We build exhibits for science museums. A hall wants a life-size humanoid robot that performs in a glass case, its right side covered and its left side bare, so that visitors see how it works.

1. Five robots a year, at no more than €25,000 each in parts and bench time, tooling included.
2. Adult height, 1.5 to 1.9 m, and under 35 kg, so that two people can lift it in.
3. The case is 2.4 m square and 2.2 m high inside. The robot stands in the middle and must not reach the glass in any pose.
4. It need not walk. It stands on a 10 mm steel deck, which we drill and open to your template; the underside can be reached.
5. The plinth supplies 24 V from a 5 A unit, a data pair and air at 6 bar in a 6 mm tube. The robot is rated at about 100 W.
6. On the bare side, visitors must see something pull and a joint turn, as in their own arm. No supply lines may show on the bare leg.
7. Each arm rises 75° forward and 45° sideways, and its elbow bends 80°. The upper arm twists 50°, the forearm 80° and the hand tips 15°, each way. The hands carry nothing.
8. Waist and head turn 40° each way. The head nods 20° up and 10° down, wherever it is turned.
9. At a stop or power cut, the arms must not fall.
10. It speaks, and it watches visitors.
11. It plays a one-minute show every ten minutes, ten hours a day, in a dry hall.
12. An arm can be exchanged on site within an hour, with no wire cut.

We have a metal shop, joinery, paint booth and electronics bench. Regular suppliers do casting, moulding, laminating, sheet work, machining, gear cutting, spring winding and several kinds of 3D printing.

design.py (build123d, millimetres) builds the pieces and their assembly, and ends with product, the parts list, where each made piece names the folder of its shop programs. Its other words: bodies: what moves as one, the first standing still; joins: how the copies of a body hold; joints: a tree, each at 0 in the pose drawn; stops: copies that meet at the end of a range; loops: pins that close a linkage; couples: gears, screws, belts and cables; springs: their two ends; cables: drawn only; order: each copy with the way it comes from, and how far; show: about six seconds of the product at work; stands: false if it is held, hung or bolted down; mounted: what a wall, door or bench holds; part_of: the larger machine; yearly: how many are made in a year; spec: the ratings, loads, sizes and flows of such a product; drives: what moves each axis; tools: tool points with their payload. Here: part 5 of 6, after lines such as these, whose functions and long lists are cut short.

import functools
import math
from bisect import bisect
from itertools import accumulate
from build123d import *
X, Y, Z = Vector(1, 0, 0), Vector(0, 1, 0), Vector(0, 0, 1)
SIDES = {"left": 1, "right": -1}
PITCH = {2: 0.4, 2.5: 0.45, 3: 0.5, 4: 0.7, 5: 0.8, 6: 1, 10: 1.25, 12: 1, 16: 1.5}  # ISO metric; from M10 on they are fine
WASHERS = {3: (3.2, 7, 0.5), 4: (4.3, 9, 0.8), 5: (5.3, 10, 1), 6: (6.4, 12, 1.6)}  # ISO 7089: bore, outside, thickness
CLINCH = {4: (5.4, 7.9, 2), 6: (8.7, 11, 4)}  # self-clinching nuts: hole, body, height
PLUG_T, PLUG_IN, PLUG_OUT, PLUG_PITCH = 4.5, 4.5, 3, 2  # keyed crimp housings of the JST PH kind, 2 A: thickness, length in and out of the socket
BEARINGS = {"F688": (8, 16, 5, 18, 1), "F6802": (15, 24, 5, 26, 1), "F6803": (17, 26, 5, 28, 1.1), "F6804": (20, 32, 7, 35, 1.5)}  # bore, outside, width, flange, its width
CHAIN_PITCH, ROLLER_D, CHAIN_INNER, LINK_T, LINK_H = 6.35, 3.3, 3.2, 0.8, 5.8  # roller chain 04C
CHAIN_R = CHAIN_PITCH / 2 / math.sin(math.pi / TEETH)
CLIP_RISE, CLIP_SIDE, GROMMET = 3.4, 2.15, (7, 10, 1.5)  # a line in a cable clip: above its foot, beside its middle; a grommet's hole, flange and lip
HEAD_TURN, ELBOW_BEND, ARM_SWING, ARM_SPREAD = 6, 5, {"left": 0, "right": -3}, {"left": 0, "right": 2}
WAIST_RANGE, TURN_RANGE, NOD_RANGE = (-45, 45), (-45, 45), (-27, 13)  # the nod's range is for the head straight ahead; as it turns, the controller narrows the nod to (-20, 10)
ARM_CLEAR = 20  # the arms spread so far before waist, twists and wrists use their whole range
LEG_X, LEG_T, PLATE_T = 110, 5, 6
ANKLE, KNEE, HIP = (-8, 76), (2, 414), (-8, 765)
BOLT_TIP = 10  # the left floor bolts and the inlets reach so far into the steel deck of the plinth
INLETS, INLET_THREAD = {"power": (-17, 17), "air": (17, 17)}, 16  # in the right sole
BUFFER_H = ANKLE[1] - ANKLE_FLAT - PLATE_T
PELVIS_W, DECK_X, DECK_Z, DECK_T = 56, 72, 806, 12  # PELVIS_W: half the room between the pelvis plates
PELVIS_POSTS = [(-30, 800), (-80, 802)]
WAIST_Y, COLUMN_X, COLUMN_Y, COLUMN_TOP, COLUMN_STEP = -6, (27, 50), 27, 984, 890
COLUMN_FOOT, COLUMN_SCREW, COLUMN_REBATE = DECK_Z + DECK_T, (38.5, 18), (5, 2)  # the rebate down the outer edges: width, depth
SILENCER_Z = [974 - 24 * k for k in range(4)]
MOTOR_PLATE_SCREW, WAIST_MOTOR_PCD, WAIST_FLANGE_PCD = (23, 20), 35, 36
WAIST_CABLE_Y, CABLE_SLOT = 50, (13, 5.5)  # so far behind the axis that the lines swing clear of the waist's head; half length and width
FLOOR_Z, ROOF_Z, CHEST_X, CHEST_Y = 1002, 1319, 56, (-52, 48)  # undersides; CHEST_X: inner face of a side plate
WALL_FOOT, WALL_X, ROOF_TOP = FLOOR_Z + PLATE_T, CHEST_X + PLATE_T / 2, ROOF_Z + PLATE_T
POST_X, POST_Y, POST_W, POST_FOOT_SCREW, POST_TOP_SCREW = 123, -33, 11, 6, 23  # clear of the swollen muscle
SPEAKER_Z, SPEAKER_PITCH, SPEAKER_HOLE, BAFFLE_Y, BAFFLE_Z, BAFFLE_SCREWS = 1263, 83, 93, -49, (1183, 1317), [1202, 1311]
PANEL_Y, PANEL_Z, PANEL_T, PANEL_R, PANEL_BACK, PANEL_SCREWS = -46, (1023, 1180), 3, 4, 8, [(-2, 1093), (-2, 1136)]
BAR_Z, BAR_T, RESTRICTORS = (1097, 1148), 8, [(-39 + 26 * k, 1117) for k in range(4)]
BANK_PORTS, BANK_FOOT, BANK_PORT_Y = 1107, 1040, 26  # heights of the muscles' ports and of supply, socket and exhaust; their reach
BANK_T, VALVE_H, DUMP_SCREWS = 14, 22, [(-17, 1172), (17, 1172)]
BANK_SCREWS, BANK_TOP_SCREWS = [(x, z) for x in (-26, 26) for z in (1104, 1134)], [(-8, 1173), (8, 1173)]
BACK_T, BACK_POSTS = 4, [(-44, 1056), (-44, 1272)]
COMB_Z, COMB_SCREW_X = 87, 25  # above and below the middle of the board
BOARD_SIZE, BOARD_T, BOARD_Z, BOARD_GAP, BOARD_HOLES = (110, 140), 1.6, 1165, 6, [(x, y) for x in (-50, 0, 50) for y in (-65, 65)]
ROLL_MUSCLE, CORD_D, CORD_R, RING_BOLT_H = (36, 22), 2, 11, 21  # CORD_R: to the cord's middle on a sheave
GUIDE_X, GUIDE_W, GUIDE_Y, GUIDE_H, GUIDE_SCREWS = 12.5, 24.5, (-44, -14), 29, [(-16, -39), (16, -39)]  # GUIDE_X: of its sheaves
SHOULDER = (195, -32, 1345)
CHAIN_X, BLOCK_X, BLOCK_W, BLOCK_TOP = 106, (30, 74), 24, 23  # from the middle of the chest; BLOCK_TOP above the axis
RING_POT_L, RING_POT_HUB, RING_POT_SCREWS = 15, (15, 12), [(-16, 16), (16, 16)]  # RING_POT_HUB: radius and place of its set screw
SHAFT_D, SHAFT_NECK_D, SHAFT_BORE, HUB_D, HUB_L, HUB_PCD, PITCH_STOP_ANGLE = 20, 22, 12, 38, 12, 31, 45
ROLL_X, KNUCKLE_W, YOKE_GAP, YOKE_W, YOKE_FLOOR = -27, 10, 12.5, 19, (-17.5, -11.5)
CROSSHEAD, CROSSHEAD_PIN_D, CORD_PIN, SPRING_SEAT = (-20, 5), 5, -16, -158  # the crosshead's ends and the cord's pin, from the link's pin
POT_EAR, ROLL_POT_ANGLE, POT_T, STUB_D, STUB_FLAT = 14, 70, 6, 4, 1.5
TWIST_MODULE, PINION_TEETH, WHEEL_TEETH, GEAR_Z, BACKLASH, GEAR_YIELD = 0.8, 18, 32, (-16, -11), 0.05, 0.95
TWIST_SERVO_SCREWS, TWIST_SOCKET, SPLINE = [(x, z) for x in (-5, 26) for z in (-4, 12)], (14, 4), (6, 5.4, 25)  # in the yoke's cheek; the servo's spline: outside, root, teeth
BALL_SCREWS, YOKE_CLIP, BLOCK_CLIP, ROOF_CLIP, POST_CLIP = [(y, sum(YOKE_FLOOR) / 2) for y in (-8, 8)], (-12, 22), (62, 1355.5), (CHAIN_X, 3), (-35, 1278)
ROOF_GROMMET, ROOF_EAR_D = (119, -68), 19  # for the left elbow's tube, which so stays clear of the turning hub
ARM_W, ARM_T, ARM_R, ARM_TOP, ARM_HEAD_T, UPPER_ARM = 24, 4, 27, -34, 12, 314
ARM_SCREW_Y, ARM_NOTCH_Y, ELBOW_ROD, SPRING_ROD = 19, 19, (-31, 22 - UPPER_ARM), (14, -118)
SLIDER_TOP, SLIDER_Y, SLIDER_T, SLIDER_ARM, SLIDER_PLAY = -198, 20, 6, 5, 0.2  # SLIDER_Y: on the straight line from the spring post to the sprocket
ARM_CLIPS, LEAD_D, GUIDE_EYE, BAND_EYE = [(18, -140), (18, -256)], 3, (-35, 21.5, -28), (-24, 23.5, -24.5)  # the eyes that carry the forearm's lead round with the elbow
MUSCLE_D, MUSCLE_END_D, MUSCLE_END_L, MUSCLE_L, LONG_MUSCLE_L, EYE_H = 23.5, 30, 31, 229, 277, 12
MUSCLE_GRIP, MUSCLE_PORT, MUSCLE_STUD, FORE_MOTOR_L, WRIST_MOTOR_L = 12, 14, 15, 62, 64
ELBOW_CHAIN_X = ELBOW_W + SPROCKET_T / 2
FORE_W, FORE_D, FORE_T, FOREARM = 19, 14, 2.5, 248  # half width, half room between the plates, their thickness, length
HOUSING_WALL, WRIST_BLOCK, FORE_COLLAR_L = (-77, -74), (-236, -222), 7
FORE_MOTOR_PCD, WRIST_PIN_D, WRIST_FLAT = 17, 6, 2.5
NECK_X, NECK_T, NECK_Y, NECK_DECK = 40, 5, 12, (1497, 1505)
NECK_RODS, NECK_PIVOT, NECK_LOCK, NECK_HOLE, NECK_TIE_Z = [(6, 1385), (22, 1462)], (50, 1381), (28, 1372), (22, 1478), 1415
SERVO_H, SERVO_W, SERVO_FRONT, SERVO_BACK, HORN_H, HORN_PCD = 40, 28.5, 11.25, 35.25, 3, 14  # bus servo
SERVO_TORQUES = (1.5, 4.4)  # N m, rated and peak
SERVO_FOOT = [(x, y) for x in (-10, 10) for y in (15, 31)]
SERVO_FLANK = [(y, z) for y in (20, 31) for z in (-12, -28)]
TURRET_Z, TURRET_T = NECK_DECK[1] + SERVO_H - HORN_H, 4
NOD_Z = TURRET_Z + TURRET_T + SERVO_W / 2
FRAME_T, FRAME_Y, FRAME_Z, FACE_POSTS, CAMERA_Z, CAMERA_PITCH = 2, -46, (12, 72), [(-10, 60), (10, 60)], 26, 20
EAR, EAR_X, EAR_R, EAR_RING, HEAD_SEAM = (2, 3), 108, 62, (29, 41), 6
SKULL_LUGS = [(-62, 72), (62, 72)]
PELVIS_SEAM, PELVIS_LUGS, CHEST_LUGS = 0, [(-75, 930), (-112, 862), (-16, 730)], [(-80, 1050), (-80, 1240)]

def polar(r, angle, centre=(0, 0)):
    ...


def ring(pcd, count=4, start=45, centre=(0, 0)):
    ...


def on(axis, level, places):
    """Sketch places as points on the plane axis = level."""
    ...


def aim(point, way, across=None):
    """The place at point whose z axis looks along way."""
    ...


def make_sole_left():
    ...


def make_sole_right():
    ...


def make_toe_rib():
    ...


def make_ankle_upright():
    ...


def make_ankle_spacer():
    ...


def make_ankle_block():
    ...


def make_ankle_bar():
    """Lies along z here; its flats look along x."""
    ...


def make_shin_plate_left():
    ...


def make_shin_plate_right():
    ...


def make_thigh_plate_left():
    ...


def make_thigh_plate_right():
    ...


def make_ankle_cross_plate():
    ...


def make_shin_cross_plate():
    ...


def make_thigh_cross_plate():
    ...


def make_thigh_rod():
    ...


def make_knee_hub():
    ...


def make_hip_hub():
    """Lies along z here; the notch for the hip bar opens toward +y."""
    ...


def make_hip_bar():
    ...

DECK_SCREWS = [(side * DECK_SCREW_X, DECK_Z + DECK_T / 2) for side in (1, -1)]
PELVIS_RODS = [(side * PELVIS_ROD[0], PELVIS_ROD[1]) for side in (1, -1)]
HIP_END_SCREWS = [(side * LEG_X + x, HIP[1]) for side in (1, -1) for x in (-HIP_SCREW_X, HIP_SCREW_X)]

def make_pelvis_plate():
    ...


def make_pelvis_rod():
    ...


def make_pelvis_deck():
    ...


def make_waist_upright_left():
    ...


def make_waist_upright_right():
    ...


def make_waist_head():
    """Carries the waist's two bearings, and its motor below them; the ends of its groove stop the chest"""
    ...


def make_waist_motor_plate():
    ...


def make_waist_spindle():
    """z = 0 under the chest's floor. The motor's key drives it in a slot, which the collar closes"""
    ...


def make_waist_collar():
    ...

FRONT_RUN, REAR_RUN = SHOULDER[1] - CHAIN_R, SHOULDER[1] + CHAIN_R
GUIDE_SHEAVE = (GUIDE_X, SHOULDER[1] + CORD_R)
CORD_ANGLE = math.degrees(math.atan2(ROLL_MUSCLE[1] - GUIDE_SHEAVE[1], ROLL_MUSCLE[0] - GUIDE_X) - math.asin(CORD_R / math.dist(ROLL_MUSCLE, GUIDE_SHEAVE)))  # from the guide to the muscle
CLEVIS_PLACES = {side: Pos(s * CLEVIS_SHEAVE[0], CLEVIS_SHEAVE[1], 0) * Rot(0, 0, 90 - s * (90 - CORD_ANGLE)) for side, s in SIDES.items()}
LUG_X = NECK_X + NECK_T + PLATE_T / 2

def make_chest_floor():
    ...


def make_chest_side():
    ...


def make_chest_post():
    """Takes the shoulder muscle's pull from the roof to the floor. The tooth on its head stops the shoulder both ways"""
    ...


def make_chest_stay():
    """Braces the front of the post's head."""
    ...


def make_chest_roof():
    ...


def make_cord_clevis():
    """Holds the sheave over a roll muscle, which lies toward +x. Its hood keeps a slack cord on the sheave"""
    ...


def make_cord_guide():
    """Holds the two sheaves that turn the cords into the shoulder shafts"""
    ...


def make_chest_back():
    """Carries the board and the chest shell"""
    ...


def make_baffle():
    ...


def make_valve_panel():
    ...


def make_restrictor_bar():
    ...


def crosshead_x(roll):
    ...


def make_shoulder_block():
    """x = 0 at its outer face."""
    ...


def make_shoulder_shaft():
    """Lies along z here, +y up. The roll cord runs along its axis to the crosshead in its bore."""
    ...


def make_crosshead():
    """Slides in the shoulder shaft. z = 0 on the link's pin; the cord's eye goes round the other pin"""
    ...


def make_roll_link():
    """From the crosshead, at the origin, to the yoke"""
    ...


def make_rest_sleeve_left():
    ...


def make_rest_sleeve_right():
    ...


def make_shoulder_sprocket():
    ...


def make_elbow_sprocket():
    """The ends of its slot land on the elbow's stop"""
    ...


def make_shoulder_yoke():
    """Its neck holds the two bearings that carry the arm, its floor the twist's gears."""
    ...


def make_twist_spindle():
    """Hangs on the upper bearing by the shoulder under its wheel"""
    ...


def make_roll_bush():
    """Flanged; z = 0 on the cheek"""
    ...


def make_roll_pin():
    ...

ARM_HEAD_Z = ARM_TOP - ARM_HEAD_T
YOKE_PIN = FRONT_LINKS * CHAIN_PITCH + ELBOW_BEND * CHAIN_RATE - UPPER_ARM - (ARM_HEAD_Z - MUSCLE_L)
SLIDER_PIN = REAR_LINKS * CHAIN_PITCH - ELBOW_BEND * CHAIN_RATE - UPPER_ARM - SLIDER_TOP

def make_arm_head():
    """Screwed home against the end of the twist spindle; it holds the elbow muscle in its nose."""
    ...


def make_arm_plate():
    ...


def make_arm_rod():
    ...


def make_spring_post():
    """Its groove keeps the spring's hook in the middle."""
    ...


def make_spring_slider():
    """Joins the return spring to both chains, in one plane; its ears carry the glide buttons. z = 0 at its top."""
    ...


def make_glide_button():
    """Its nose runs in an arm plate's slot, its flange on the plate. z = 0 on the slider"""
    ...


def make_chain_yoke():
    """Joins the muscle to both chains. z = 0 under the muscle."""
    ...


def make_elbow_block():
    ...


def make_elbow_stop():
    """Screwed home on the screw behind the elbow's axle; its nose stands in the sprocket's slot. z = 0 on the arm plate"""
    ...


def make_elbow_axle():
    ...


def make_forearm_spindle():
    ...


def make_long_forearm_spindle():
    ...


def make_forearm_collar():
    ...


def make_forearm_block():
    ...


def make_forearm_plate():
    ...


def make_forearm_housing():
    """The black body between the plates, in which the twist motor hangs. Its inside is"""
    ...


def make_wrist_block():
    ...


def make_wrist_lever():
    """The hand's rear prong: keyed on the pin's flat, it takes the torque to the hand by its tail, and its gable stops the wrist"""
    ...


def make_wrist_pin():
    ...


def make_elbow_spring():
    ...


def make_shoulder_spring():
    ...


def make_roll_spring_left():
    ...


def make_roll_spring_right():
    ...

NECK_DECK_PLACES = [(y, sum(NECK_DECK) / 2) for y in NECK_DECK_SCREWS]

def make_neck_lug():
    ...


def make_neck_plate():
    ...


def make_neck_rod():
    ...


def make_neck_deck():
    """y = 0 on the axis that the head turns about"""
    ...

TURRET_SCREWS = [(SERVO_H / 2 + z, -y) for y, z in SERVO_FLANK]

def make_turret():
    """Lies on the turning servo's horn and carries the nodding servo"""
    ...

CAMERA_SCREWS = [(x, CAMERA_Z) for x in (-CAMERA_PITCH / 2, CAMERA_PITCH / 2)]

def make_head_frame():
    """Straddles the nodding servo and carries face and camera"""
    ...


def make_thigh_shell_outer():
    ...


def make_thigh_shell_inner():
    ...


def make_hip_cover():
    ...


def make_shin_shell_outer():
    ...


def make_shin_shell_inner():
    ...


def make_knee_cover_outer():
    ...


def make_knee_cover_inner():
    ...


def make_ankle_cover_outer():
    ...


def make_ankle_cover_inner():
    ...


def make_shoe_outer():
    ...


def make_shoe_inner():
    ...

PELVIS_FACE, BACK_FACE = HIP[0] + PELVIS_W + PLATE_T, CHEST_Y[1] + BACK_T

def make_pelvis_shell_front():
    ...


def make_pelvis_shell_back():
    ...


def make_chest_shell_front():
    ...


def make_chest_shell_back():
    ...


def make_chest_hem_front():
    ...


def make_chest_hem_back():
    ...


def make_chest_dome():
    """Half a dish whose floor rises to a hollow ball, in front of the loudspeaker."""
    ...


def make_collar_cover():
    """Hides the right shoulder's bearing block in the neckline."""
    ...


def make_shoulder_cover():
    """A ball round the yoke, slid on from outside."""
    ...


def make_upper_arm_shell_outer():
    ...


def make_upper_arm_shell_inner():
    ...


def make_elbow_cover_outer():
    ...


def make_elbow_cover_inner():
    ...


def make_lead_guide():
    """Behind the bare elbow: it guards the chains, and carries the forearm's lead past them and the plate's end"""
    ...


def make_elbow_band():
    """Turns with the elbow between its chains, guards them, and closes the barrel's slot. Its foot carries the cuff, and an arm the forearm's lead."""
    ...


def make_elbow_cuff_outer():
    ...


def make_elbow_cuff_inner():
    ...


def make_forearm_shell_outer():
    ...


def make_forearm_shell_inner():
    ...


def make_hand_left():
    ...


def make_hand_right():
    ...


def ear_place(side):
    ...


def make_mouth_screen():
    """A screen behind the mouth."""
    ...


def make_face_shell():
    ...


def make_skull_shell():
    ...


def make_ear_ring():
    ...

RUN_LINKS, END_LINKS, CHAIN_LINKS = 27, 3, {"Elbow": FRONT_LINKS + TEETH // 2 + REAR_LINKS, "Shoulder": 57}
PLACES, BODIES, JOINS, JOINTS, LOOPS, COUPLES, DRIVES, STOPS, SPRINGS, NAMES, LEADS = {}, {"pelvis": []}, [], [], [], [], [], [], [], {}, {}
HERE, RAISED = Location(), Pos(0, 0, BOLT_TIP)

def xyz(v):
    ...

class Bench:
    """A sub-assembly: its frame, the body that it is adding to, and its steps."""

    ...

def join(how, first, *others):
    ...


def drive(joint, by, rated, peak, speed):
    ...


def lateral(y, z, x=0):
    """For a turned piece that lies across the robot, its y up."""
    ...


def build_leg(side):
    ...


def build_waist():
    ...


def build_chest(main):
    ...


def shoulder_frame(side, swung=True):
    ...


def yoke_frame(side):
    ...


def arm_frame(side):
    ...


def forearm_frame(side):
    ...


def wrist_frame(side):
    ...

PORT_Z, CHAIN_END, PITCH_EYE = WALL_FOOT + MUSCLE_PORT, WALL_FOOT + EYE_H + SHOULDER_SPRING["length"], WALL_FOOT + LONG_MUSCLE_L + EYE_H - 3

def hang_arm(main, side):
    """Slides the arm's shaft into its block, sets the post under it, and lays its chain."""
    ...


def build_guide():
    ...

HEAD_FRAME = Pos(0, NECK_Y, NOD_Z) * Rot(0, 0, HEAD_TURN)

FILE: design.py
def build_neck():
    neck = Bench("neck", body="chest")
    neck.put("Neck deck", Pos(0, NECK_Y, NECK_DECK[0]))
    turned_by = Pos(0, NECK_Y, TURRET_Z) * Rot(0, 0, HEAD_TURN)
    by = neck.step([neck.copy("Neck servo", Pos(0, NECK_Y, TURRET_Z)), neck.copy("Neck servo horn", turned_by, "neck")], Z)
    drive("neck turn", by, *SERVO_TORQUES, 60)
    neck.plugs(by[0], Pos(0, NECK_Y, TURRET_Z), "turn out", "turn in")
    neck.screws("Button screw M3x12", on("z", NECK_DECK[0], [(x, NECK_Y + y) for x, y in SERVO_FOOT]), -Z)
    neck.hinge("neck turn", "chest", "neck", (0, NECK_Y, TURRET_Z), Z, TURN_RANGE, HEAD_TURN)
    neck.frame, neck.body = turned_by, "neck"
    neck.put("Turret", HERE, Z)
    neck.screws("Countersunk screw M3x8", on("z", TURRET_T, ring(HORN_PCD)), Z)
    neck.frame, at = HEAD_FRAME, aim((SERVO_H / 2, 0, 0), X, Z)
    by = neck.step([neck.copy("Neck servo", at), neck.copy("Neck servo horn", at, "head")], Z)
    drive("neck nod", by, *SERVO_TORQUES, 60)
    neck.plugs(by[0], at, "nod")
    neck.screws("Button screw M3x8", on("z", TURRET_Z - NOD_Z, TURRET_SCREWS), -Z)
    neck.hinge("neck nod", "neck", "head", (0, 0, 0), X, NOD_RANGE)
    neck.body = "head"
    neck.put("Head frame", HERE, -Y)
    for s in (1, -1):
        neck.screws("Button screw M3x6", on("x", s * (SERVO_H / 2 + FRAME_T), ring(HORN_PCD)), X * s)
    at = aim((0, FRAME_Y, CAMERA_Z), -Y, X)
    neck.plugs(neck.put("Camera", at, -Y), at, "camera")
    neck.screws("Button screw M3x6", on("y", FRAME_Y + FRAME_T, CAMERA_SCREWS), Y)
    neck.frame, neck.body = HERE, "chest"
    for s in (-1, 1):
        if s > 0:
            neck.several("Neck rod", [lateral(*p) for p in (*NECK_RODS, NECK_PIVOT)], X, 100)
        NAMES["neck plate", s] = neck.put("Neck plate", Pos(s * (NECK_X + NECK_T / 2), 0, 0), X * s)
    for s in (-1, 1):
        neck.screws("Button screw M4x12", on("x", s * (NECK_X + NECK_T), NECK_RODS + NECK_DECK_PLACES), X * s)
    return neck


def close_head(main):
    main.frame, main.body = HEAD_FRAME, "head"
    group, face = main.front_shell("Face shell", HEAD_SEAM, SKULL_LUGS)
    join("press", face, *group.several("Insert M4x6", [aim(p, Y) for p in on("y", FRAME_Y, FACE_POSTS)], Y, 70))
    join("glue", face, group.put("Visor", HERE, -Y, 120), group.put("Mouth screen", HERE, Y, 50))
    main.take(group, -Y, 160)
    main.screws("Button screw M4x8", on("y", FRAME_Y + FRAME_T, FACE_POSTS), Y)
    main.put("Skull shell", HERE, Y, 100)
    main.screws("Cap screw M4x12", on("y", HEAD_SEAM + 6, SKULL_LUGS), Y)
    for s in (1, -1):
        join("glue", face, main.put("Ear ring", ear_place(s) * Pos(0, 0, EAR_X - 8), X * s, 20))
    main.frame = HERE


def build_robot():
    main = Bench("robot")
    main.take(build_waist())
    main.put("Pelvis plate", Pos(0, HIP[0] + PELVIS_W, 0), Y)
    main.screws("Cap screw M5x16", on("y", PELVIS_FACE, DECK_SCREWS), Y)
    for side, s in SIDES.items():
        main.take(build_leg(side), X * s, 140)
    main.several("Pelvis rod", [aim((x, HIP[0], z), Y) for x, z in PELVIS_RODS], -Y, 130)
    main.screws("Cap screw M5x16", on("y", PELVIS_FACE, PELVIS_RODS + HIP_END_SCREWS), Y)
    main.put("Pelvis plate", Pos(0, HIP[0] - PELVIS_W - PLATE_T, 0), -Y)
    main.screws("Cap screw M5x16", on("y", HIP[0] - PELVIS_W - PLATE_T, DECK_SCREWS + PELVIS_RODS + HIP_END_SCREWS), -Y)
    build_chest(main)
    for side in SIDES:
        hang_arm(main, side)
    main.take(build_guide(), Z)
    main.screws("Cap screw M5x35", on("z", ROOF_TOP + GUIDE_H, GUIDE_SCREWS), Z)
    main.take(build_neck(), Z)
    for s in (1, -1):
        main.screws("Cap screw M4x20", on("x", s * (LUG_X + PLATE_T / 2), [NECK_PIVOT]), X * s)
        main.screws("Cap screw M4x10", on("x", s * (LUG_X + PLATE_T / 2), [NECK_LOCK]), X * s)
    join("tie", NAMES["neck plate", -1], main.put("Cable tie", Pos(-NECK_X - NECK_T / 2, 0, NECK_TIE_Z), in_place="tied"))
    join("glue", NAMES["right block"], main.put("Collar cover", Pos(-62, SHOULDER[1], SHOULDER[2] + BLOCK_TOP), Z))

    for part, body_name, seam, places, face, posts, screw in (("Pelvis", "pelvis", PELVIS_SEAM, PELVIS_LUGS, PELVIS_FACE, PELVIS_POSTS, 12), ("Chest", "chest", SHOULDER[1], CHEST_LUGS, BACK_FACE, BACK_POSTS, 10)):
        main.body = body_name
        if part == "Chest":
            group = Bench("chest shell back", body=body_name)
            join("glue", group.put("Chest shell back"), group.put("Chest hem back", HERE, -Z))
            main.take(group, Y, 140)
        else:
            main.put("Pelvis shell back", HERE, Y, 140)
        main.screws(f"Cap screw M4x{screw}", on("y", face + 6, posts), Y)
        group, shell = main.front_shell(f"{part} shell front", seam, places)
        if part == "Chest":
            join("glue", shell, group.put("Chest dome", HERE, -Y), group.put("Chest hem front", HERE, -Z))
        main.take(group, -Y, 140)
        main.screws("Cap screw M4x12", on("y", seam + 6, places), Y)
    close_head(main)
    return main.steps


ORDER = build_robot()


# ======== Chains, cords, tubes and cables
#
# Rail      Source                                             Feeds
# 24 V 5 A  supply in the plinth, by the plug                  board J1: fuse F1, reverse polarity switch, 5 V converter, soft switch Q2
# 24 V 4 A  Q2 and K1 in series, held by the stop loop         valves 0.55 A (fuse 1 A; Q10 to Q21, J3), waist motor 1.3 A (2 A; J4), neck servos 0.6 A (1.5 A; J5), arm motors 0.8 A a side (1.5 A each; J6, J7)
# 5 V 1 A   converter on the board                             controller, RS-485, amplifier and loudspeaker (J10), camera (J11), potentiometers
# Air 6 bar compressor in the plinth, through the dump valve   valve bank: a filling and an emptying valve for each muscle
# The shoulder muscles empty through the four restrictors, which set how fast an arm sinks; the elbow muscles through the silencers on the waist.
# At a stop or power cut the dump valve shuts off the supply and all twelve valves fall shut: each muscle keeps its air, so the arms stay where they are, as the geared axes do.
# The controller empties the roll muscles only after waist, twists and wrists are home. Without power an arm is let down by the buttons on its emptying valves.
# Each motor has its driver and encoder in its case and listens on the RS-485 bus, whose master is the show computer (J2).
# After each start the arms spread; then waist, forearms and wrists find their zero by running on to a stop at a fifth of their current. The servos of neck and upper arms read their angle outright.
# Potentiometers: shoulder pitch by J8 and J9, shoulder roll and elbow by the arm's loom. No brakes and no fans.
# The looms lie in clips behind the shoulder shafts and outside the arm plates, away from the chains, and cross each elbow on its axis.
# Every lead ends in a keyed plug, so that an arm or a motor comes off uncut.

CABLES = []
WIRE, TUBE, CHAIN, CORD = "black rubber", "white plastic", "blackened steel", "grey plastic"  # the cord is UHMWPE, 4 kN, with a spliced eye at each end
SOCKETS = {"supply": (34, -58), "host": (15, -58), "valves": (-24, -46), "waist": (-20, -60), "neck": (0, 46), "left arm": (-24, 60), "right arm": (24, 60),
           "left pitch": (-36, 46), "right pitch": (36, 46), "loudspeaker": (-18, 46), "camera": (18, 46)}  # on the board


def cable(d, finish, *legs):
    """Each leg is a body, a frame and points in that frame."""
    spots = [(body_name, (RAISED * frame * Pos(p)).position) for body_name, frame, *points in legs for p in points]
    runs = [(b[1] - a[1]) / (b[1] - a[1]).length ** 2 for a, b in zip(spots, spots[1:])]
    ways = [runs[0], *(a + b for a, b in zip(runs, runs[1:])), runs[-1]]
    CABLES.append({"d": d, "finish": finish, "through": [[body_name, xyz(p), xyz(way.normalized())] for (body_name, p), way in zip(spots, ways)]})


def from_board(socket, x):
    """From a socket round the board's nearer end, through the chest's back at x."""
    u, v = SOCKETS[socket]
    way, y, z = math.copysign(1, v), BACK_FACE + BOARD_GAP + BOARD_T, BOARD_Z + v
    edge = BOARD_Z + way * BOARD_SIZE[1] / 2
    return ("chest", HERE, (-u, y + 8, z), (-0.7 * u + 0.3 * x, y + 13, edge + way * 8), (x, y - 2, edge + way * 26), (x, y - 18, edge + way * 35))

def down_from_board(socket):
    """From a socket at the board's foot, over the comb."""
    (u, v), y = SOCKETS[socket], BACK_FACE + BOARD_GAP + BOARD_T
    return [Vector(-u, y + 8, BOARD_Z + v), Vector(-0.8 * u, y + 12, BOARD_Z - BOARD_SIZE[1] / 2 - 2), Vector(-0.55 * u, y + 4, BOARD_Z - COMB_Z - 2)]


def into(lead, straight, out=False):
    """The leg that ends in a lead's plug, or with out, starts there."""
    return (*LEADS[lead], *[(0, 0, PLUG_OUT + straight), (0, 0, PLUG_OUT)][::-1 if out else 1])


def port(x, z):
    return x, PANEL_Y + PANEL_T + BANK_PORT_Y, z


def through_floor(x):
    return [(x, WAIST_CABLE_Y, z) for z in (FLOOR_Z - 4, WALL_FOOT + 3)]


def up_the_leg(inlet, x, slot_x):
    """From the right sole, x from the leg's middle, to the slot in the chest's floor."""
    leg, s = Pos(-LEG_X, 0, 0), math.copysign(1, x)
    return [("right foot", leg, (*INLETS[inlet], PLATE_T + 18), (*INLETS[inlet], 40), (15 * s, 21, 74)),
            ("right shin", leg, (11 * s, 25, 98), (7 * s, 25, 118), (x, 20, 230), (x, 21, 330)), ("right thigh", leg, (x, 22, 414), (x, 13, 484), (x, 7, 600), (x, 6, 640), (x, 6, 656), (x + 4, 14, 705)),
            ("pelvis", HERE, (x - 90, 34 - s * 2, 750), (x - 84, 39, 777 - s * 2), (-62, 37, 789 - x), (-30, 34, 792 - x), (x - 10, 30, 810 - x), (x - 12, 30, 850), (x - 10, 52, 905), (slot_x - 2, 55, 950)),
            ("chest", HERE, *through_floor(slot_x))]


def wire_trunk():
    supply, host = ("chest", HERE, *down_from_board("supply")), down_from_board("host")[0]
    plug = Vector(supply[2])
    cable(6, WIRE, *up_the_leg("power", -4, -7.5), ("chest", HERE, (-9, 55, 1040), *supply[:1:-1]))
    cable(3, WIRE, ("chest", HERE, plug + X * 4, plug + Vector(1, 3, 13), (plug + host + Vector(4, 10, 46)) / 2, host + Vector(3, 3, 13), host))  # the signal cores go on from the supply's plug
    cable(6, TUBE, *up_the_leg("air", 4, -1.3), ("chest", HERE, (-2, 44, 1028), (-5, 27, 1039), (-10, 8, BANK_FOOT), (-12, -8, BANK_FOOT), port(-12, BANK_FOOT)))
    cable(4, TUBE, ("chest", HERE, port(12, BANK_FOOT), (12, -8, BANK_FOOT), (11, 24, 1038), (9, 44, 1027), *through_floor(8.4)[::-1]),
          ("pelvis", Pos(0, WAIST_Y, 0), (10, 62, 955), (13, 60, 910), (21, 52, 888), (33, 41, 888), (COLUMN_SCREW[0], COLUMN_Y + 7, 908), (COLUMN_SCREW[0], COLUMN_Y + 7, SILENCER_Z[1] - 26)))
    cable(5, WIRE, ("chest", HERE, *down_from_board("valves"), (10, 56, 1060), (4, 36, 1050), (1, 12, 1044), (0, -8, BANK_FOOT), port(0, BANK_FOOT)))
    cable(4, WIRE, ("chest", HERE, *down_from_board("waist"), (8, 60, 1040), *through_floor(4)[::-1]), ("pelvis", HERE, (4, 54, 950), (4, 49, 890), (2, 45, 858)), into("waist", 10))
    cable(3, WIRE, from_board("loudspeaker", 0), ("chest", HERE, (0, 10, SPEAKER_Z + 2), (0, BAFFLE_Y + 42, SPEAKER_Z)))


def wire_head():
    """Both leads go up outside the right neck plate, where they are tied."""
    x = -NECK_X - NECK_T - 1.7
    up = lambda d: ("chest", HERE, (-34 + d, 70, 1300), (-56 + d, 68, 1328), (-61 + d, 42, 1337), (-61, 12, 1348 + 1.5 * d), (-61, -3 + d, 1372), (-54, -4 + d, NECK_TIE_Z - 20), (x - 0.6, -2.5 + d, NECK_TIE_Z - 6),
                    (x, -2.2 + d, NECK_TIE_Z + 2), (x - 1, 3 + d, 1450), (x - 1, 12 + d, 1480), (x - 1.5, 13 + d, 1504))
    cable(3, WIRE, from_board("neck", -6)[:4], up(0), ("chest", HERE, (-42, 8, 1516), (-22, -4, 1514), (14, -5, 1513), (31, 10, 1514), (33, 27, 1516)), into("turn in", 6))
    cable(3, WIRE, into("turn out", 6, True), ("chest", HERE, (33, 34, 1536), (30, 34, 1556), (14, 30, 1578)), ("neck", HEAD_FRAME, (3, 4, 33), (4, -13, 34)), into("nod", 7))
    cable(3, WIRE, from_board("camera", -14)[:4], up(3.2), ("chest", HERE, (-44, 26, 1522), (-38, 44, 1546)),
          ("head", HEAD_FRAME, (-38, 36, 24), (-40, 14, 42), (-40, -16, 33), (-40, -36, CAMERA_Z), (-36, -47, CAMERA_Z)), into("camera", 7))


def cord_way(side):
    """Up from the roll muscle, over both sheaves and into the shaft."""
    s, level = SIDES[side], SHOULDER[2]
    over = [CLEVIS_PLACES["left"] * Pos(u, 0, z) for u, z in (*(polar(CORD_R, a, (0, level - CORD_R)) for a in (0, 30, 60, 90)), (-4, level), (-24, level))]
    round_guide = [(*polar(CORD_R, CORD_ANGLE + 90 + k * (180 - CORD_ANGLE) / 5, GUIDE_SHEAVE), level) for k in range(6)]
    return [(s * x, y, z) for x, y, z in ((*ROLL_MUSCLE, ROOF_Z), (*ROLL_MUSCLE, ROOF_TOP + 5), *(p.position for p in over), *round_guide, (GUIDE_X + 4, *SHOULDER[1:]), (BLOCK_X[0], *SHOULDER[1:]))]


def wire_arm(side):
    s, (shoulder, yoke, upper, elbow, forearm) = SIDES[side], (f"{side} {link}" for link in ("shoulder", "yoke", "upper arm", "elbow", "forearm"))
    shaft, arm, fore, frame = shoulder_frame(side), arm_frame(side), forearm_frame(side), wrist_frame(side) * Pos(0, 0, FOREARM)
    chest = lambda *points: ("chest", HERE, *[(s * x, y, z) for x, y, z in points])
    fork = lambda *points: (yoke, yoke_frame(side), *[(x, s * y, z) for x, y, z in points])  # +y is behind the robot
    reach = END_LINKS * CHAIN_PITCH

    cable(5.5, CHAIN, chest((CHAIN_X, FRONT_RUN, SHOULDER[2]), (CHAIN_X, FRONT_RUN, ROOF_TOP)), (f"{side} chain end", HERE, (s * CHAIN_X, FRONT_RUN, CHAIN_END + RUN_LINKS * CHAIN_PITCH + LINK_H)))
    cable(5.5, CHAIN, (shoulder, shaft, (CHAIN_X - SHOULDER[0], s * CHAIN_R, 0)), (f"{side} pitch muscle", HERE, (s * CHAIN_X, REAR_RUN, PITCH_EYE + reach)))
    for u in (-ELBOW_CHAIN_X, ELBOW_CHAIN_X):
        cable(5.5, CHAIN, (elbow, fore, (u, -CHAIN_R, 0)), (f"{side} elbow muscle", arm, (u, -CHAIN_R, ARM_HEAD_Z - MUSCLE_L + YOKE_PIN - reach)))
        cable(5.5, CHAIN, (elbow, fore, (u, CHAIN_R, 0)), (upper, arm, (u, CHAIN_R - 0.5, 10 - UPPER_ARM)), (f"{side} spring slider", arm, (u, SLIDER_Y, SLIDER_TOP + SLIDER_PIN - reach)))
    cable(CORD_D, CORD, (f"{side} roll muscle", HERE, (s * ROLL_MUSCLE[0], ROLL_MUSCLE[1], WALL_FOOT + MUSCLE_L + RING_BOLT_H)), ("chest", HERE, *cord_way(side)),
          (f"{side} crosshead", shaft, (crosshead_x(ARM_SPREAD[side]) + CORD_PIN - CROSSHEAD_PIN_D / 2, 0, 0)))

    out, (x, y) = polar(31, 135, (CHAIN_X, REAR_RUN)), ROLL_MUSCLE
    cable(4, TUBE, chest(port(25, BANK_PORTS), (25, -9, 1108), (25, 2, 1124), (26, 2, 1165), (32, -4, 1202), (44, -17, 1227), (60, -20, 1234), (75, -14, 1221), (76, 2, 1180), (68, 20, 1100), (69, 26, 1048), (76, 20, 1027), (*out, PORT_Z)))
    cable(4, TUBE, chest(port(15, BANK_PORTS), (15, -9, 1106), (16, 3, 1090), (18, 6, 1050), (12, -2, 1028), (9, -18, 1021), (14, -29, 1021), (24, -32, 1021), (33, -27, 1021), (36, -17, PORT_Z), (x, y - 31, PORT_Z)))

    def to_yoke(d):
        """From the roof's window, through the clips on block, roof and yoke; d: beside their middles."""
        (bx, bz), (rx, ry), (cx, cz), by, cy, rz = BLOCK_CLIP, ROOF_CLIP, YOKE_CLIP, SHOULDER[1] + BLOCK_W + CLIP_RISE, YOKE_W + CLIP_RISE, ROOF_TOP + CLIP_RISE
        return [chest((11 - d, 34, ROOF_Z), (12 - d, 30, 1342 + d), (18, 14, bz + d), (32, -1, bz + d), *((bx + u, by, bz + d) for u in (-12, 1, 5)), (72, by + 0.5, bz - 1 + d), (82, d, bz - 11 + d), (90, ry + d, rz + 4.5),
                      *((rx + u, ry + d, rz) for u in (-5, -2, 2, 5)), (124, ry - 1 + d, rz + 6), (138, ry - 3 + d, SHOULDER[2] + 2 + d)),
                fork((-42, cy + 7, cz - 1 + d), *((cx + u, cy, cz + d) for u in (-10, -3, 2, 5)))]

    def past_twist(d):
        """In a bow that gives the twist its slack, and through the clip on the arm's head."""
        y = ARM_NOTCH_Y + CLIP_RISE
        return [fork((0, 23.5, 18.8 + d), (9 + d, 28.5, 13 + d), (11 + d, 37, 1), (6 + d, 38, -13)), (upper, arm, (s * (1 + d), y + 6, -24), (s * d, y + 1, -30.5), *((s * d, y, ARM_TOP - u) for u in (1, 4, 11)))]

    rise = [port(5, BANK_PORTS), (5, -9, 1108), (5, 4, 1124)]
    if s > 0:
        mouth, (gx, gy), (py, pz), px = ARM_HEAD_Z + MUSCLE_STUD + 7, ROOF_GROMMET, POST_CLIP, POST_X - PLATE_T / 2 - CLIP_RISE
        cable(4, TUBE, chest(*rise, (10, 6, 1180), (28, -2, 1220), (44, -16, 1240), (60, -21, 1245), (82, -32, 1246), (102, -38, 1250), (px - 2, py - 2, pz - 17), (px, py - 2, pz - 5), (px, py - 2, pz + 5),
                             (px - 0.5, -44, 1294), (px - 0.5, -59, 1301), (gx - 1, gy + 1.5, ROOF_Z - 9), (gx, gy, ROOF_Z - 2), (gx, gy, ROOF_Z), (gx, gy, ROOF_TOP + 2), (gx + 3, gy - 2, 1344), (gx + 17, gy - 11, 1362)),
              fork((-28, -60, 24)), (upper, arm, (3, -70, 10), (5, -63, mouth + 10), (0.5, -49, mouth + 1.5), (0, -CHAIN_R - 14, mouth), (0, -CHAIN_R - 8, mouth)))
    else:
        mouth = ARM_HEAD_Z - MUSCLE_PORT
        cable(4, TUBE, chest(*rise, (7, 16, 1200), (8, 30, 1290)), *to_yoke(CLIP_SIDE), *past_twist(CLIP_SIDE), (upper, arm, (-1, 19, mouth + 4.3), (0, 31 - CHAIN_R, mouth), (0, 25 - CHAIN_R, mouth)))

    split = (YOKE_CLIP[0] + 5, YOKE_W + CLIP_RISE, YOKE_CLIP[1] - CLIP_SIDE)  # the leads of the twist and of the roll's potentiometer leave the loom here
    x, ((y, high), (_, low)) = -ARM_W - ARM_T - CLIP_RISE, ARM_CLIPS
    end = (x, y, low - 4)  # and here it parts into those of the elbow's potentiometer and of the forearm
    cable(4, WIRE, from_board(f"{side} arm", s * 13), chest((13, 34, 1296)), *to_yoke(-CLIP_SIDE), *past_twist(-CLIP_SIDE),
          (upper, arm, (-6, 28, -62), (-22, 31.5, -80), (x, 28, -104), (x, y + CLIP_SIDE, high + 6), (x, y + CLIP_SIDE, high - 6), (x, y + CLIP_SIDE, low + 16), end))
    over = [(-2, 24, 23), (1, 22, 32), (1, 10, 36), (2, -15, 36), (3, -23, 28)]  # to the right yoke's sockets, which are in front
    round_to = [(4, 29, 23), (11, 33, 20.5), (14, 34, 14), (14, 31, 7)] if s > 0 else [(3, 23.5, 23), (9, 19, 31), (10, 8, 34.5), (10, -12, 34.5), (11, -25, 28), (13, -33, 16), (14, -30.5, 7.3)]
    cable(LEAD_D, WIRE, fork(split, *round_to), into(f"{side} twist", 6))
    round_to = [(-2, 22.5, 17), (3, 22.5, 8), (3, 22.5, -3)] if s > 0 else [*over, (4, -22.5, 8), (3, -22.5, -3)]
    cable(2, WIRE, fork(split, *round_to), into(f"{side} roll", 6))
    cable(2, WIRE, (upper, arm, end, (x, y - 4, low - 14), (x, 4, low - 24)), into(f"{side} elbow", 7))
    cable(2, WIRE, from_board(f"{side} pitch", s * 18), chest((17, 36, 1296), (17.5, 35, 1324), (20, 27, 1349), (28, 13, 1352), (38, 1, 1350), (50, -4, 1346), (68, -2, 1345), (77, -4, 1345), (BLOCK_X[1] + 5.5, SHOULDER[1] + 19.4, SHOULDER[2])))
    axis, (u, v, w) = -ARM_W - ARM_T - POT_T - 3.5, GUIDE_EYE if s > 0 else BAND_EYE
    if s > 0:  # below the eye, a loop gives the forearm's twist its slack
        below = [(elbow, fore, (axis - 1, 7, -8), (u - 1, v - 2, w + 11), *((u, v, w + k) for k in (3, 0, -3)), (u - 3, v + 7, w - 15), (u - 11, v + 22, w - 33)), (forearm, frame, (-43, 33, -80), (-27, 8, -85))]
    else:
        below = [(elbow, fore, (axis - 2, 7, -8), (axis - 1, 16, -17), (u - 10.5, v - 1.7, w + 1.7), *((u + k, v, w) for k in (-4, -2, 2, 4)), (-12, v + 2, w - 2), (-8.4, 30.5, -31), (-8.4, 36, -37), (-9, 43, -47), (-11, 43.5, -62), (-16, 41, -82)),
                 (forearm, frame, (-23, 38, -84), (-33, 29, -86), (-39, 20, -76), (-37, 10, -69), (-28, 3, -72), (-24, 0.5, -81))]
    cable(LEAD_D, WIRE, (upper, arm, end, (x - 3, y - 5, low - 17), (axis, -1, 26 - UPPER_ARM), (axis - 1, -6, 9 - UPPER_ARM)), *below, into(f"{side} forearm", 6))
    for lead, v, (z0, z1, z2) in (("forearm motor", -1, (-160, -149, HOUSING_WALL[0] - FORE_MOTOR_L)), ("wrist motor", 1, (-166, -175, WRIST_MOTOR_L - FOREARM))):
        cable(3, WIRE, into(f"{side} {lead}", 4, True), (forearm, frame, (-25, v * 9.5, -146), (-22, v * 7.5, -158), (-13, v * 5.5, -163), (-5, v * 5.3, z0), (-1, v * 5.3, z1), (-1, v * 5.3, z2)))


wire_trunk()
wire_head()
for arm_side in SIDES:
    wire_arm(arm_side)


# ======== What each piece is

ALU, SHEET, NYLON = "aluminium 6061-T6", "aluminium 5052-H32", "PA12"
BRIGHT, WHITE, BLUE, BLACK = "aluminium", "#f2efe9 paint", "#2f5fa8 paint", "black plastic"


def made(material, finish, *names):
    return {name: {"folder": name.lower().replace(" ", "_"), "material": material, "finish": finish} for name in names}


def thread(d, start, end, male=False):
    return {"male": male, "d": d, "pitch": PITCH[d], "from": xyz(start), "to": xyz(end)}


def threads(d, points, run):
    return [thread(d, p, Vector(p) + run) for p in points]


def bought(name, finish, material, grams, *tapped_holes):
    return {"bought": name, "finish": finish, "material": material, "grams": grams, **({"threads": list(tapped_holes)} if tapped_holes else {})}


STANDARDS = {"Cap screw": "ISO4762", "Button screw": "ISO7380", "Floor bolt": "ISO7380", "Countersunk screw": "ISO10642", "Set screw": "ISO4026", "Tapping screw": "TAPPING"}
MUSCLE = "air muscle actuator, 20 mm bore, 6 bar, 1500 N"
WAIST_MOTOR = "planetary gear motor 42 mm, 24 V 30 W, 300:1, keyed 12 mm shaft, with encoder and RS-485 driver"
FORE_MOTOR = "planetary gear motor 22 mm, 24 V 6 W, 231:1, keyed 6 mm shaft, with encoder, RS-485 driver and lead"
WRIST_MOTOR = "right-angle gear motor 16 mm, 24 V 3 W, 300:1, hollow shaft, with encoder, RS-485 driver and lead"
TWIST = "bus servo 24 V 4.4 N m with absolute encoder, RS-485, 25-tooth spline, 46.5 x 28.5 x 34"
RESTRICTOR = "exhaust flow restrictor M6 with knob"
SERVO = "bus servo 24 V 4.4 N m with encoder, RS-485, 46.5 x 28.5 x 34"
POT, RING_POT = "hollow shaft potentiometer 10k, 4 mm flatted", "hollow shaft potentiometer 10k, 22 mm bore, with lead and plug"
STUD, INLET = thread(10, (0, 0, 0), (0, 0, MUSCLE_STUD), True), thread(INLET_THREAD, (0, 0, 0), (0, 0, -PLATE_T), True)

PIECES = {
    **made(ALU, BRIGHT, "Sole left", "Sole right", "Toe rib", "Ankle upright", "Ankle spacer", "Ankle block", "Ankle bar", "Ankle cross plate", "Shin cross plate", "Thigh cross plate",
           "Knee hub", "Hip hub", "Hip bar", "Pelvis plate", "Pelvis deck", "Waist upright left", "Waist upright right", "Chest floor", "Chest side",
           "Chest post", "Chest stay", "Cord clevis", "Cord guide", "Chest roof", "Chest back", "Baffle", "Restrictor bar", "Shoulder block", "Shoulder yoke", "Arm head", "Arm plate", "Elbow block",
           "Forearm collar", "Forearm block", "Forearm plate", "Wrist block", "Neck lug", "Neck plate", "Neck deck", "Turret"),
    **made(ALU, "black anodised aluminium", "Waist head", "Waist motor plate", "Waist collar", "Spring slider"),
    **made(SHEET, BRIGHT, "Shin plate left", "Shin plate right", "Thigh plate left", "Thigh plate right", "Valve panel", "Head frame"),
    **made("aluminium 7075-T6", BRIGHT, "Shoulder shaft", "Wrist lever", "Forearm spindle", "Long forearm spindle", "Chain yoke"),
    **made("stainless steel 304", "stainless steel", "Shoulder sprocket", "Elbow sprocket"),
    **made("stainless steel 303", "stainless steel", "Roll pin", "Elbow axle", "Wrist pin", "Rest sleeve left", "Rest sleeve right", "Waist spindle", "Thigh rod", "Pelvis rod", "Neck rod", "Arm rod", "Spring post"),
    **made("phosphor bronze", "bronze", "Roll bush", "Crosshead", "Roll link"),
    **made("spring steel", "steel", "Elbow spring", "Shoulder spring", "Roll spring left", "Roll spring right"),
    **made(NYLON, WHITE, "Thigh shell inner", "Thigh shell outer", "Shin shell inner", "Shin shell outer", "Shoe inner", "Shoe outer", "Pelvis shell front", "Pelvis shell back", "Chest shell front",
           "Chest shell back", "Chest hem front", "Chest hem back", "Upper arm shell inner", "Upper arm shell outer", "Elbow cuff inner", "Elbow cuff outer", "Forearm shell inner", "Forearm shell outer", "Hand left", "Hand right", "Face shell", "Skull shell"),
    **made(NYLON, BLUE, "Hip cover", "Knee cover inner", "Knee cover outer", "Ankle cover inner", "Ankle cover outer", "Chest dome", "Collar cover", "Shoulder cover", "Elbow cover inner", "Elbow cover outer", "Elbow band", "Ear ring", "Mouth screen"),
    **made(NYLON, "black paint", "Forearm housing", "Lead guide"),
    **made("acrylic", "#101a36 plastic", "Visor"),
    **made("FR4", "green plastic", "Control board"),
    **made("alloy steel 42CrMo4", "blackened steel", "Twist spindle"),
    **made("acetal (POM)", BLACK, "Glide button"),
    **made("stainless steel 303", "stainless steel", "Elbow stop"),
    **{name: {"bought": f"{standard} {name.split()[-1]}", "finish": "stainless steel"} for name in PLACES for kind, standard in STANDARDS.items() if name.startswith(kind)},
    **{f"Bearing {size} {part} ring": bought(f"flanged ball bearing {size}ZZ {bore} x {d} x {width}", "steel", "steel", round(share * d * d * width / 380, 1))
       for size, (bore, d, width, *_) in BEARINGS.items() for part, share in (("inner", 0.3), ("outer", 0.7))},
    "Insert M4x6": {"bought": "INSERT M4x6"},
    **{f"Washer M{size}": {"bought": f"ISO7089 M{size}"} for size in WASHERS},
    "Insert M3x6": {"bought": "INSERT M3x6"},
    "Nut M10x1.25": {"bought": "ISO4032 M10x1.25", "finish": "stainless steel"},
    **{f"Clinch nut M{size}": {"bought": f"CLINCH M{size}"} for size in CLINCH},
    "O-ring": {"bought": "ORING 6x3.55", "material": "rubber NBR"},
    **{name: {"bought": f"ISO2338 {name.split()[-1]}"} for name in PLACES if name.startswith("Dowel")},
    **{f"Hardened pin {d}x{length}": bought(f"dowel pin ISO 8734 {d} m6 x {length}, through hardened to 60 HRC and ground", "steel", "hardened steel", round(d * d * length / 162, 1))
       for d, length in ((5, 10), (6, 20), (6, 28))},
    "Hardened pin 6x35": bought("dowel pin ISO 8735 6 m6 x 35 with extraction thread and air flat, through hardened to 60 HRC and ground", "steel", "hardened steel", 7.1),
    **{f"Plug, {poles} poles": bought(f"keyed crimp plug, {poles} poles, 2 mm pitch, 2 A", "white plastic", "plastic", 0.3) for poles in (3, 4)},
    **{name: bought(f"roller chain 04C, {links} links with its connecting links", "blackened steel", "steel", grams) for joint, links in CHAIN_LINKS.items()
       for part, grams in (("on sprocket", 10), ("end", 3), ("run", 27)) if (name := f"{joint} chain {part}") in PLACES},
    "Circlip": bought("circlip DIN 471 20 x 1.2", "blackened steel", "spring steel", 1.3),
    "Shim ring": bought("shim ring 17 x 19.6 x 0.5", "steel", "steel", 0.3),
    "Wave washer": {**bought("wave spring washer 17.2 x 22 x 0.25, 2 high, 40 N at 1", "blackened steel", "spring steel", 0.3), "flexible": True},
    "Ankle washer": bought("washer DIN 6796 M6", "stainless steel", "steel", 1.4),
    "Muscle head": bought(MUSCLE, "stainless steel", "aluminium", 55, STUD, thread(5, (0, 0, MUSCLE_STUD), (0, 0, MUSCLE_STUD - 6))),
    "Muscle head with side port": bought(MUSCLE, "stainless steel", "aluminium", 58, STUD, thread(5, (16, 0, -MUSCLE_PORT), (10, 0, -MUSCLE_PORT))),
    "Muscle hose": bought(MUSCLE, "black rubber", "rubber", 26),
    "Long muscle hose": bought(MUSCLE, "black rubber", "rubber", 35),
    "Muscle hose end": bought(MUSCLE, "black rubber", "rubber", 7),
    "Muscle foot": bought(MUSCLE, "stainless steel", "aluminium", 52, thread(6, (0, 0, 0), (0, 0, 10))),
    "Eye bolt": bought("chain anchor eye bolt M6 with lock nut", "stainless steel", "steel", 4, thread(6, (0, 0, 0), (0, 0, -7), True)),
    "Ring bolt": bought("ring bolt M6 with lock nut", "stainless steel", "steel", 10, thread(6, (0, 0, 0), (0, 0, -9), True)),
    "Cord sheave": bought("rope sheave 24 x 8 with needle bearing, for a pin of 6", "stainless steel", "steel", 18),
    "Cable clip": bought("self-adhesive cable clip for two lines of 4", BLACK, "plastic", 0.3),
    "Cable tie": bought("cable tie 2.4 wide", "white plastic", "plastic", 0.3),
    "Bus splitter": bought("bus splitter, three keyed sockets of 4 poles", BLACK, "plastic", 4),
    "Elbow fitting": bought("swivel elbow push-in fitting M5 for 4 mm tube", "stainless steel", "brass", 6, thread(5, (0, 0, 0), (0, 0, -4), True)),
    "Cable liner": bought("rubber U edging for a plate of 6, wall 1.5, cut to 65 for a slot of 26 x 11", "black rubber", "rubber", 2),
    "Tube grommet": bought("rubber grommet, bore 4, for a hole of 7 in a plate of 6", "white rubber", "rubber", 0.5),
    "Leg grommet": bought("slit rubber grommet 26, two holes of 6", "black rubber", "rubber", 5),
    "Cable comb": bought("strain relief comb 60 with cable ties", BLACK, "plastic", 4),
    "Push-in fitting": bought("push-in fitting M5 for 4 mm tube", "stainless steel", "brass", 4, thread(5, (0, 0, 0), (0, 0, -4), True)),
    "Ankle buffer": bought("rubber buffer 20 x 62, M5 both ends", "black rubber", "rubber", 32, thread(5, (0, 0, 0), (0, 0, 11)), thread(5, (0, 0, BUFFER_H), (0, 0, BUFFER_H - 11))),
    "Silencer": bought("exhaust silencer M6", BLACK, "plastic", 6, thread(6, (0, 0, 0), (0, 0, -6), True)),
    "Flow restrictor": bought(RESTRICTOR, "stainless steel", "brass", 15, thread(6, (0, 0, 0), (0, 0, -8), True)),
    "Restrictor knob": bought(RESTRICTOR, BLACK, "plastic", 3),
    "Base plug": bought("M12 Y-coded panel plug with M16 x 1.5 mounting thread, 8 poles, 24 V 6 A", "stainless steel", "brass", 24, INLET, thread(12, (0, 0, -PLATE_T), (0, 0, -PLATE_T - BOLT_TIP), True)),
    "Air coupling": bought("bulkhead push-in coupling M16 x 1.5 for 6 mm tube", "stainless steel", "brass", 22, INLET),
    "Valve bank": bought("valve bank, 12 solenoid seat valves 2/2, normally closed, tight both ways, with hand buttons, 24 V 1 W each, 8 bar", BLACK, "aluminium", 850,
                         *threads(4, on("y", 0, BANK_SCREWS), Y * 11), *threads(3, on("y", 0, BANK_TOP_SCREWS), Y * 7), *threads(3, on("y", BANK_T, DUMP_SCREWS), Y * -10)),
    "Dump valve": bought("supply and dump valve 3/2, normally closed, 24 V 1 W, 8 bar", BLACK, "aluminium", 40),
    "Loudspeaker": bought("loudspeaker 4 inch, 8 ohm 10 W", BLACK, "steel", 420),
    "Forearm sleeve": bought("spacer sleeve 4.3 x 6 x 38", "aluminium", "aluminium", 1.4),
    "Arm sleeve": bought("spacer sleeve 4.3 x 6 x 48", "aluminium", "aluminium", 1.8),
    "Stop sleeve": bought("spacer sleeve 4.3 x 7 x 4", "steel", "steel", 0.8),
    "Board spacer": bought("hexagon spacer M3 x 6, male and female", "brass", "brass", 1.3, thread(3, (0, 0, 0), (0, 0, -4), True), thread(3, (0, 0, BOARD_GAP), (0, 0, 1))),
    "Camera": bought("video camera module 5 V 0.5 W", BLACK, "plastic", 18, *threads(3, [(x, 0, 0) for x, _ in CAMERA_SCREWS], Z * 6)),
    "Waist motor": bought(WAIST_MOTOR, BLACK, "steel", 720, *threads(3, on("z", 0, ring(WAIST_MOTOR_PCD)), Z * -6)),
    "Waist motor shaft": bought(WAIST_MOTOR, "steel", "steel", 12),
    "Forearm motor": bought(FORE_MOTOR, "steel", "steel", 115, *threads(2, on("z", 0, ring(FORE_MOTOR_PCD, 2, 0)), Z * -6)),
    "Forearm motor shaft": bought(FORE_MOTOR, "steel", "steel", 2),
    "Wrist motor": bought(WRIST_MOTOR, "steel", "steel", 58),
    "Wrist motor output": bought(WRIST_MOTOR, "steel", "steel", 5),
    "Twist servo": bought(TWIST, "aluminium", "aluminium", 94, *threads(3, on("y", SERVO_W / 2, TWIST_SERVO_SCREWS), Y * -6)),
    "Twist servo shaft": bought(TWIST, "steel", "steel", 3, thread(3, (0, 0, GEAR_Z[0] + 1.2), (0, 0, GEAR_Z[0] + 7))),
    "Twist pinion": bought("hardened servo pinion, module 0.8, 18 teeth, 5 wide, for a 25-tooth spline", "steel", "steel", 5),
    "Neck servo": bought(SERVO, BLACK, "aluminium", 88, *threads(3, on("z", HORN_H - SERVO_H, SERVO_FOOT), Z * 5), *threads(3, on("x", -SERVO_W / 2, SERVO_FLANK), X * 5)),
    "Neck servo horn": bought(SERVO, "aluminium", "aluminium", 12, *threads(3, on("z", 0, ring(HORN_PCD)), Z * -5), *threads(3, on("z", -SERVO_H, ring(HORN_PCD)), Z * 5)),
    "Potentiometer": bought(POT, BLACK, "plastic", 4),
    "Potentiometer rotor": bought(POT, BLACK, "plastic", 0.5),
    "Ring potentiometer": bought(RING_POT, "stainless steel", "aluminium", 19),
    "Ring potentiometer rotor": bought(RING_POT, "stainless steel", "aluminium", 8, thread(3, (0, *RING_POT_HUB), (0, SHAFT_NECK_D / 2, RING_POT_HUB[1]))),
}
PIECES["Floor bolt M6x16"]["hosted"] = True
PIECES["Base plug"]["hosted"] = True  # its nose takes the nut of the plinth's cable

EXHAUST = [(RAISED * Pos(x, WAIST_Y + y, z)).position for x, y, z in ((COLUMN_SCREW[0], COLUMN_Y + 7, SILENCER_Z[1] - 20), (COLUMN_X[1] + 10, 0, SILENCER_Z[0]))]  # in the fitting, in a silencer
THROTTLED = [(RAISED * Pos(RESTRICTORS[0][0], y, RESTRICTORS[0][1])).position for y in (PANEL_Y + PANEL_T + 3, PANEL_Y - BAR_T - 3)]  # in the valve bank, in a restrictor

SHOW = [
    {"move": {"neck turn": -30, "left shoulder roll": ARM_CLEAR, "left shoulder pitch": 35, "left elbow": 70, "right shoulder roll": ARM_CLEAR, "right elbow": 30}, "seconds": 1.5},
    {"move": {"waist": 22, "neck turn": 22, "neck nod": -12, "left shoulder roll": 42, "left arm twist": 40, "left forearm twist": 60, "left wrist": 18, "right shoulder pitch": 55, "right elbow": 70, "right forearm twist": 60}, "seconds": 1.5},
    {"move": {"waist": -18, "neck turn": -20, "neck nod": 4, "left shoulder pitch": 70, "left shoulder roll": ARM_CLEAR, "left elbow": 25, "left wrist": -18, "right shoulder roll": 35, "right shoulder pitch": 30, "right arm twist": 25, "right wrist": 15}, "seconds": 1.5},
    {"move": {"waist": 0, "neck turn": 0, "neck nod": 10, "left shoulder pitch": 30, "left arm twist": 0, "left forearm twist": 0, "left wrist": 0, "right arm twist": 0, "right forearm twist": 0, "right wrist": 0}, "seconds": 1.8},
    {"move": {"neck nod": 0, "left shoulder pitch": 0, "left shoulder roll": 0, "left elbow": 0, "right shoulder pitch": 0, "right shoulder roll": 0, "right elbow": 0}, "seconds": 1.4},
]


def copies(name, piece):
    return [place * piece for place in PLACES[name]]


if __name__ == "__main__":
    assembly = Compound(children=[
        *copies("Sole left", make_sole_left()),  # Sole left
        *copies("Sole right", make_sole_right()),  # Sole right
        *copies("Toe rib", make_toe_rib()),  # Toe rib
        *copies("Ankle upright", make_ankle_upright()),  # Ankle upright
        *copies("Ankle spacer", make_ankle_spacer()),  # Ankle spacer
        *copies("Ankle block", make_ankle_block()),  # Ankle block
        *copies("Ankle bar", make_ankle_bar()),  # Ankle bar
        *copies("Ankle cross plate", make_ankle_cross_plate()),  # Ankle cross plate
        *copies("Shin cross plate", make_shin_cross_plate()),  # Shin cross plate
        *copies("Thigh cross plate", make_thigh_cross_plate()),  # Thigh cross plate
        *copies("Knee hub", make_knee_hub()),  # Knee hub
        *copies("Hip hub", make_hip_hub()),  # Hip hub
        *copies("Hip bar", make_hip_bar()),  # Hip bar
        *copies("Pelvis plate", make_pelvis_plate()),  # Pelvis plate
        *copies("Pelvis deck", make_pelvis_deck()),  # Pelvis deck
        *copies("Waist upright left", make_waist_upright_left()),  # Waist upright left
        *copies("Waist upright right", make_waist_upright_right()),  # Waist upright right
        *copies("Waist collar", make_waist_collar()),  # Waist collar
        *copies("Chest floor", make_chest_floor()),  # Chest floor
        *copies("Chest side", make_chest_side()),  # Chest side
        *copies("Chest post", make_chest_post()),  # Chest post
        *copies("Chest stay", make_chest_stay()),  # Chest stay
        *copies("Cord clevis", make_cord_clevis()),  # Cord clevis
        *copies("Cord guide", make_cord_guide()),  # Cord guide
        *copies("Chest roof", make_chest_roof()),  # Chest roof
        *copies("Chest back", make_chest_back()),  # Chest back
        *copies("Baffle", make_baffle()),  # Baffle
        *copies("Restrictor bar", make_restrictor_bar()),  # Restrictor bar
        *copies("Shoulder block", make_shoulder_block()),  # Shoulder block
        *copies("Shoulder yoke", make_shoulder_yoke()),  # Shoulder yoke
        *copies("Arm head", make_arm_head()),  # Arm head
        *copies("Arm plate", make_arm_plate()),  # Arm plate
        *copies("Elbow block", make_elbow_block()),  # Elbow block
        *copies("Forearm collar", make_forearm_collar()),  # Forearm collar
        *copies("Forearm block", make_forearm_block()),  # Forearm block
        *copies("Forearm plate", make_forearm_plate()),  # Forearm plate
        *copies("Wrist block", make_wrist_block()),  # Wrist block
        *copies("Wrist lever", make_wrist_lever()),  # Wrist lever
        *copies("Neck lug", make_neck_lug()),  # Neck lug
        *copies("Neck plate", make_neck_plate()),  # Neck plate
        *copies("Neck deck", make_neck_deck()),  # Neck deck
        *copies("Turret", make_turret()),  # Turret
        *copies("Waist head", make_waist_head()),  # Waist head
        *copies("Waist motor plate", make_waist_motor_plate()),  # Waist motor plate
        *copies("Spring slider", make_spring_slider()),  # Spring slider
        *copies("Glide button", make_glide_button()),  # Glide button

        *copies("Shin plate left", make_shin_plate_left()),  # Shin plate left
        *copies("Shin plate right", make_shin_plate_right()),  # Shin plate right
        *copies("Thigh plate left", make_thigh_plate_left()),  # Thigh plate left
        *copies("Thigh plate right", make_thigh_plate_right()),  # Thigh plate right
        *copies("Valve panel", make_valve_panel()),  # Valve panel
        *copies("Head frame", make_head_frame()),  # Head frame
        *copies("Shoulder shaft", make_shoulder_shaft()),  # Shoulder shaft
        *copies("Twist spindle", make_twist_spindle()),  # Twist spindle
        *copies("Forearm spindle", make_forearm_spindle()),  # Forearm spindle
        *copies("Long forearm spindle", make_long_forearm_spindle()),  # Long forearm spindle
        *copies("Chain yoke", make_chain_yoke()),  # Chain yoke
        *copies("Shoulder sprocket", make_shoulder_sprocket()),  # Shoulder sprocket
        *copies("Elbow sprocket", make_elbow_sprocket()),  # Elbow sprocket
        *copies("Roll pin", make_roll_pin()),  # Roll pin
        *copies("Elbow axle", make_elbow_axle()),  # Elbow axle
        *copies("Elbow stop", make_elbow_stop()),  # Elbow stop
        *copies("Wrist pin", make_wrist_pin()),  # Wrist pin
        *copies("Rest sleeve left", make_rest_sleeve_left()),  # Rest sleeve left
        *copies("Rest sleeve right", make_rest_sleeve_right()),  # Rest sleeve right
        *copies("Waist spindle", make_waist_spindle()),  # Waist spindle
        *copies("Thigh rod", make_thigh_rod()),  # Thigh rod
        *copies("Pelvis rod", make_pelvis_rod()),  # Pelvis rod
        *copies("Neck rod", make_neck_rod()),  # Neck rod
        *copies("Arm rod", make_arm_rod()),  # Arm rod
        *copies("Spring post", make_spring_post()),  # Spring post
        *copies("Roll bush", make_roll_bush()),  # Roll bush
        *copies("Crosshead", make_crosshead()),  # Crosshead
        *copies("Roll link", make_roll_link()),  # Roll link
        *copies("Elbow spring", make_elbow_spring()),  # Elbow spring
        *copies("Shoulder spring", make_shoulder_spring()),  # Shoulder spring
        *copies("Roll spring left", make_roll_spring_left()),  # Roll spring left
        *copies("Roll spring right", make_roll_spring_right()),  # Roll spring right
        *copies("Thigh shell inner", make_thigh_shell_inner()),  # Thigh shell inner
        *copies("Thigh shell outer", make_thigh_shell_outer()),  # Thigh shell outer
        *copies("Shin shell inner", make_shin_shell_inner()),  # Shin shell inner
        *copies("Shin shell outer", make_shin_shell_outer()),  # Shin shell outer
        *copies("Shoe inner", make_shoe_inner()),  # Shoe inner
        *copies("Shoe outer", make_shoe_outer()),  # Shoe outer
        *copies("Pelvis shell front", make_pelvis_shell_front()),  # Pelvis shell front
        *copies("Pelvis shell back", make_pelvis_shell_back()),  # Pelvis shell back
        *copies("Chest shell front", make_chest_shell_front()),  # Chest shell front
        *copies("Chest shell back", make_chest_shell_back()),  # Chest shell back
        *copies("Chest hem front", make_chest_hem_front()),  # Chest hem front
        *copies("Chest hem back", make_chest_hem_back()),  # Chest hem back
        *copies("Upper arm shell inner", make_upper_arm_shell_inner()),  # Upper arm shell inner
        *copies("Upper arm shell outer", make_upper_arm_shell_outer()),  # Upper arm shell outer
        *copies("Elbow cuff inner", make_elbow_cuff_inner()),  # Elbow cuff inner
        *copies("Elbow cuff outer", make_elbow_cuff_outer()),  # Elbow cuff outer
        *copies("Forearm shell inner", make_forearm_shell_inner()),  # Forearm shell inner
        *copies("Forearm shell outer", make_forearm_shell_outer()),  # Forearm shell outer
        *copies("Hand left", make_hand_left()),  # Hand left
        *copies("Hand right", make_hand_right()),  # Hand right
        *copies("Face shell", make_face_shell()),  # Face shell
        *copies("Skull shell", make_skull_shell()),  # Skull shell
        *copies("Hip cover", make_hip_cover()),  # Hip cover
        *copies("Knee cover inner", make_knee_cover_inner()),  # Knee cover inner
        *copies("Knee cover outer", make_knee_cover_outer()),  # Knee cover outer
        *copies("Ankle cover inner", make_ankle_cover_inner()),  # Ankle cover inner
        *copies("Ankle cover outer", make_ankle_cover_outer()),  # Ankle cover outer
        *copies("Chest dome", make_chest_dome()),  # Chest dome
        *copies("Collar cover", make_collar_cover()),  # Collar cover
        *copies("Shoulder cover", make_shoulder_cover()),  # Shoulder cover
        *copies("Elbow cover inner", make_elbow_cover_inner()),  # Elbow cover inner
        *copies("Elbow cover outer", make_elbow_cover_outer()),  # Elbow cover outer
        *copies("Elbow band", make_elbow_band()),  # Elbow band
        *copies("Ear ring", make_ear_ring()),  # Ear ring
        *copies("Mouth screen", make_mouth_screen()),  # Mouth screen
        *copies("Forearm housing", make_forearm_housing()),  # Forearm housing
        *copies("Lead guide", make_lead_guide()),  # Lead guide
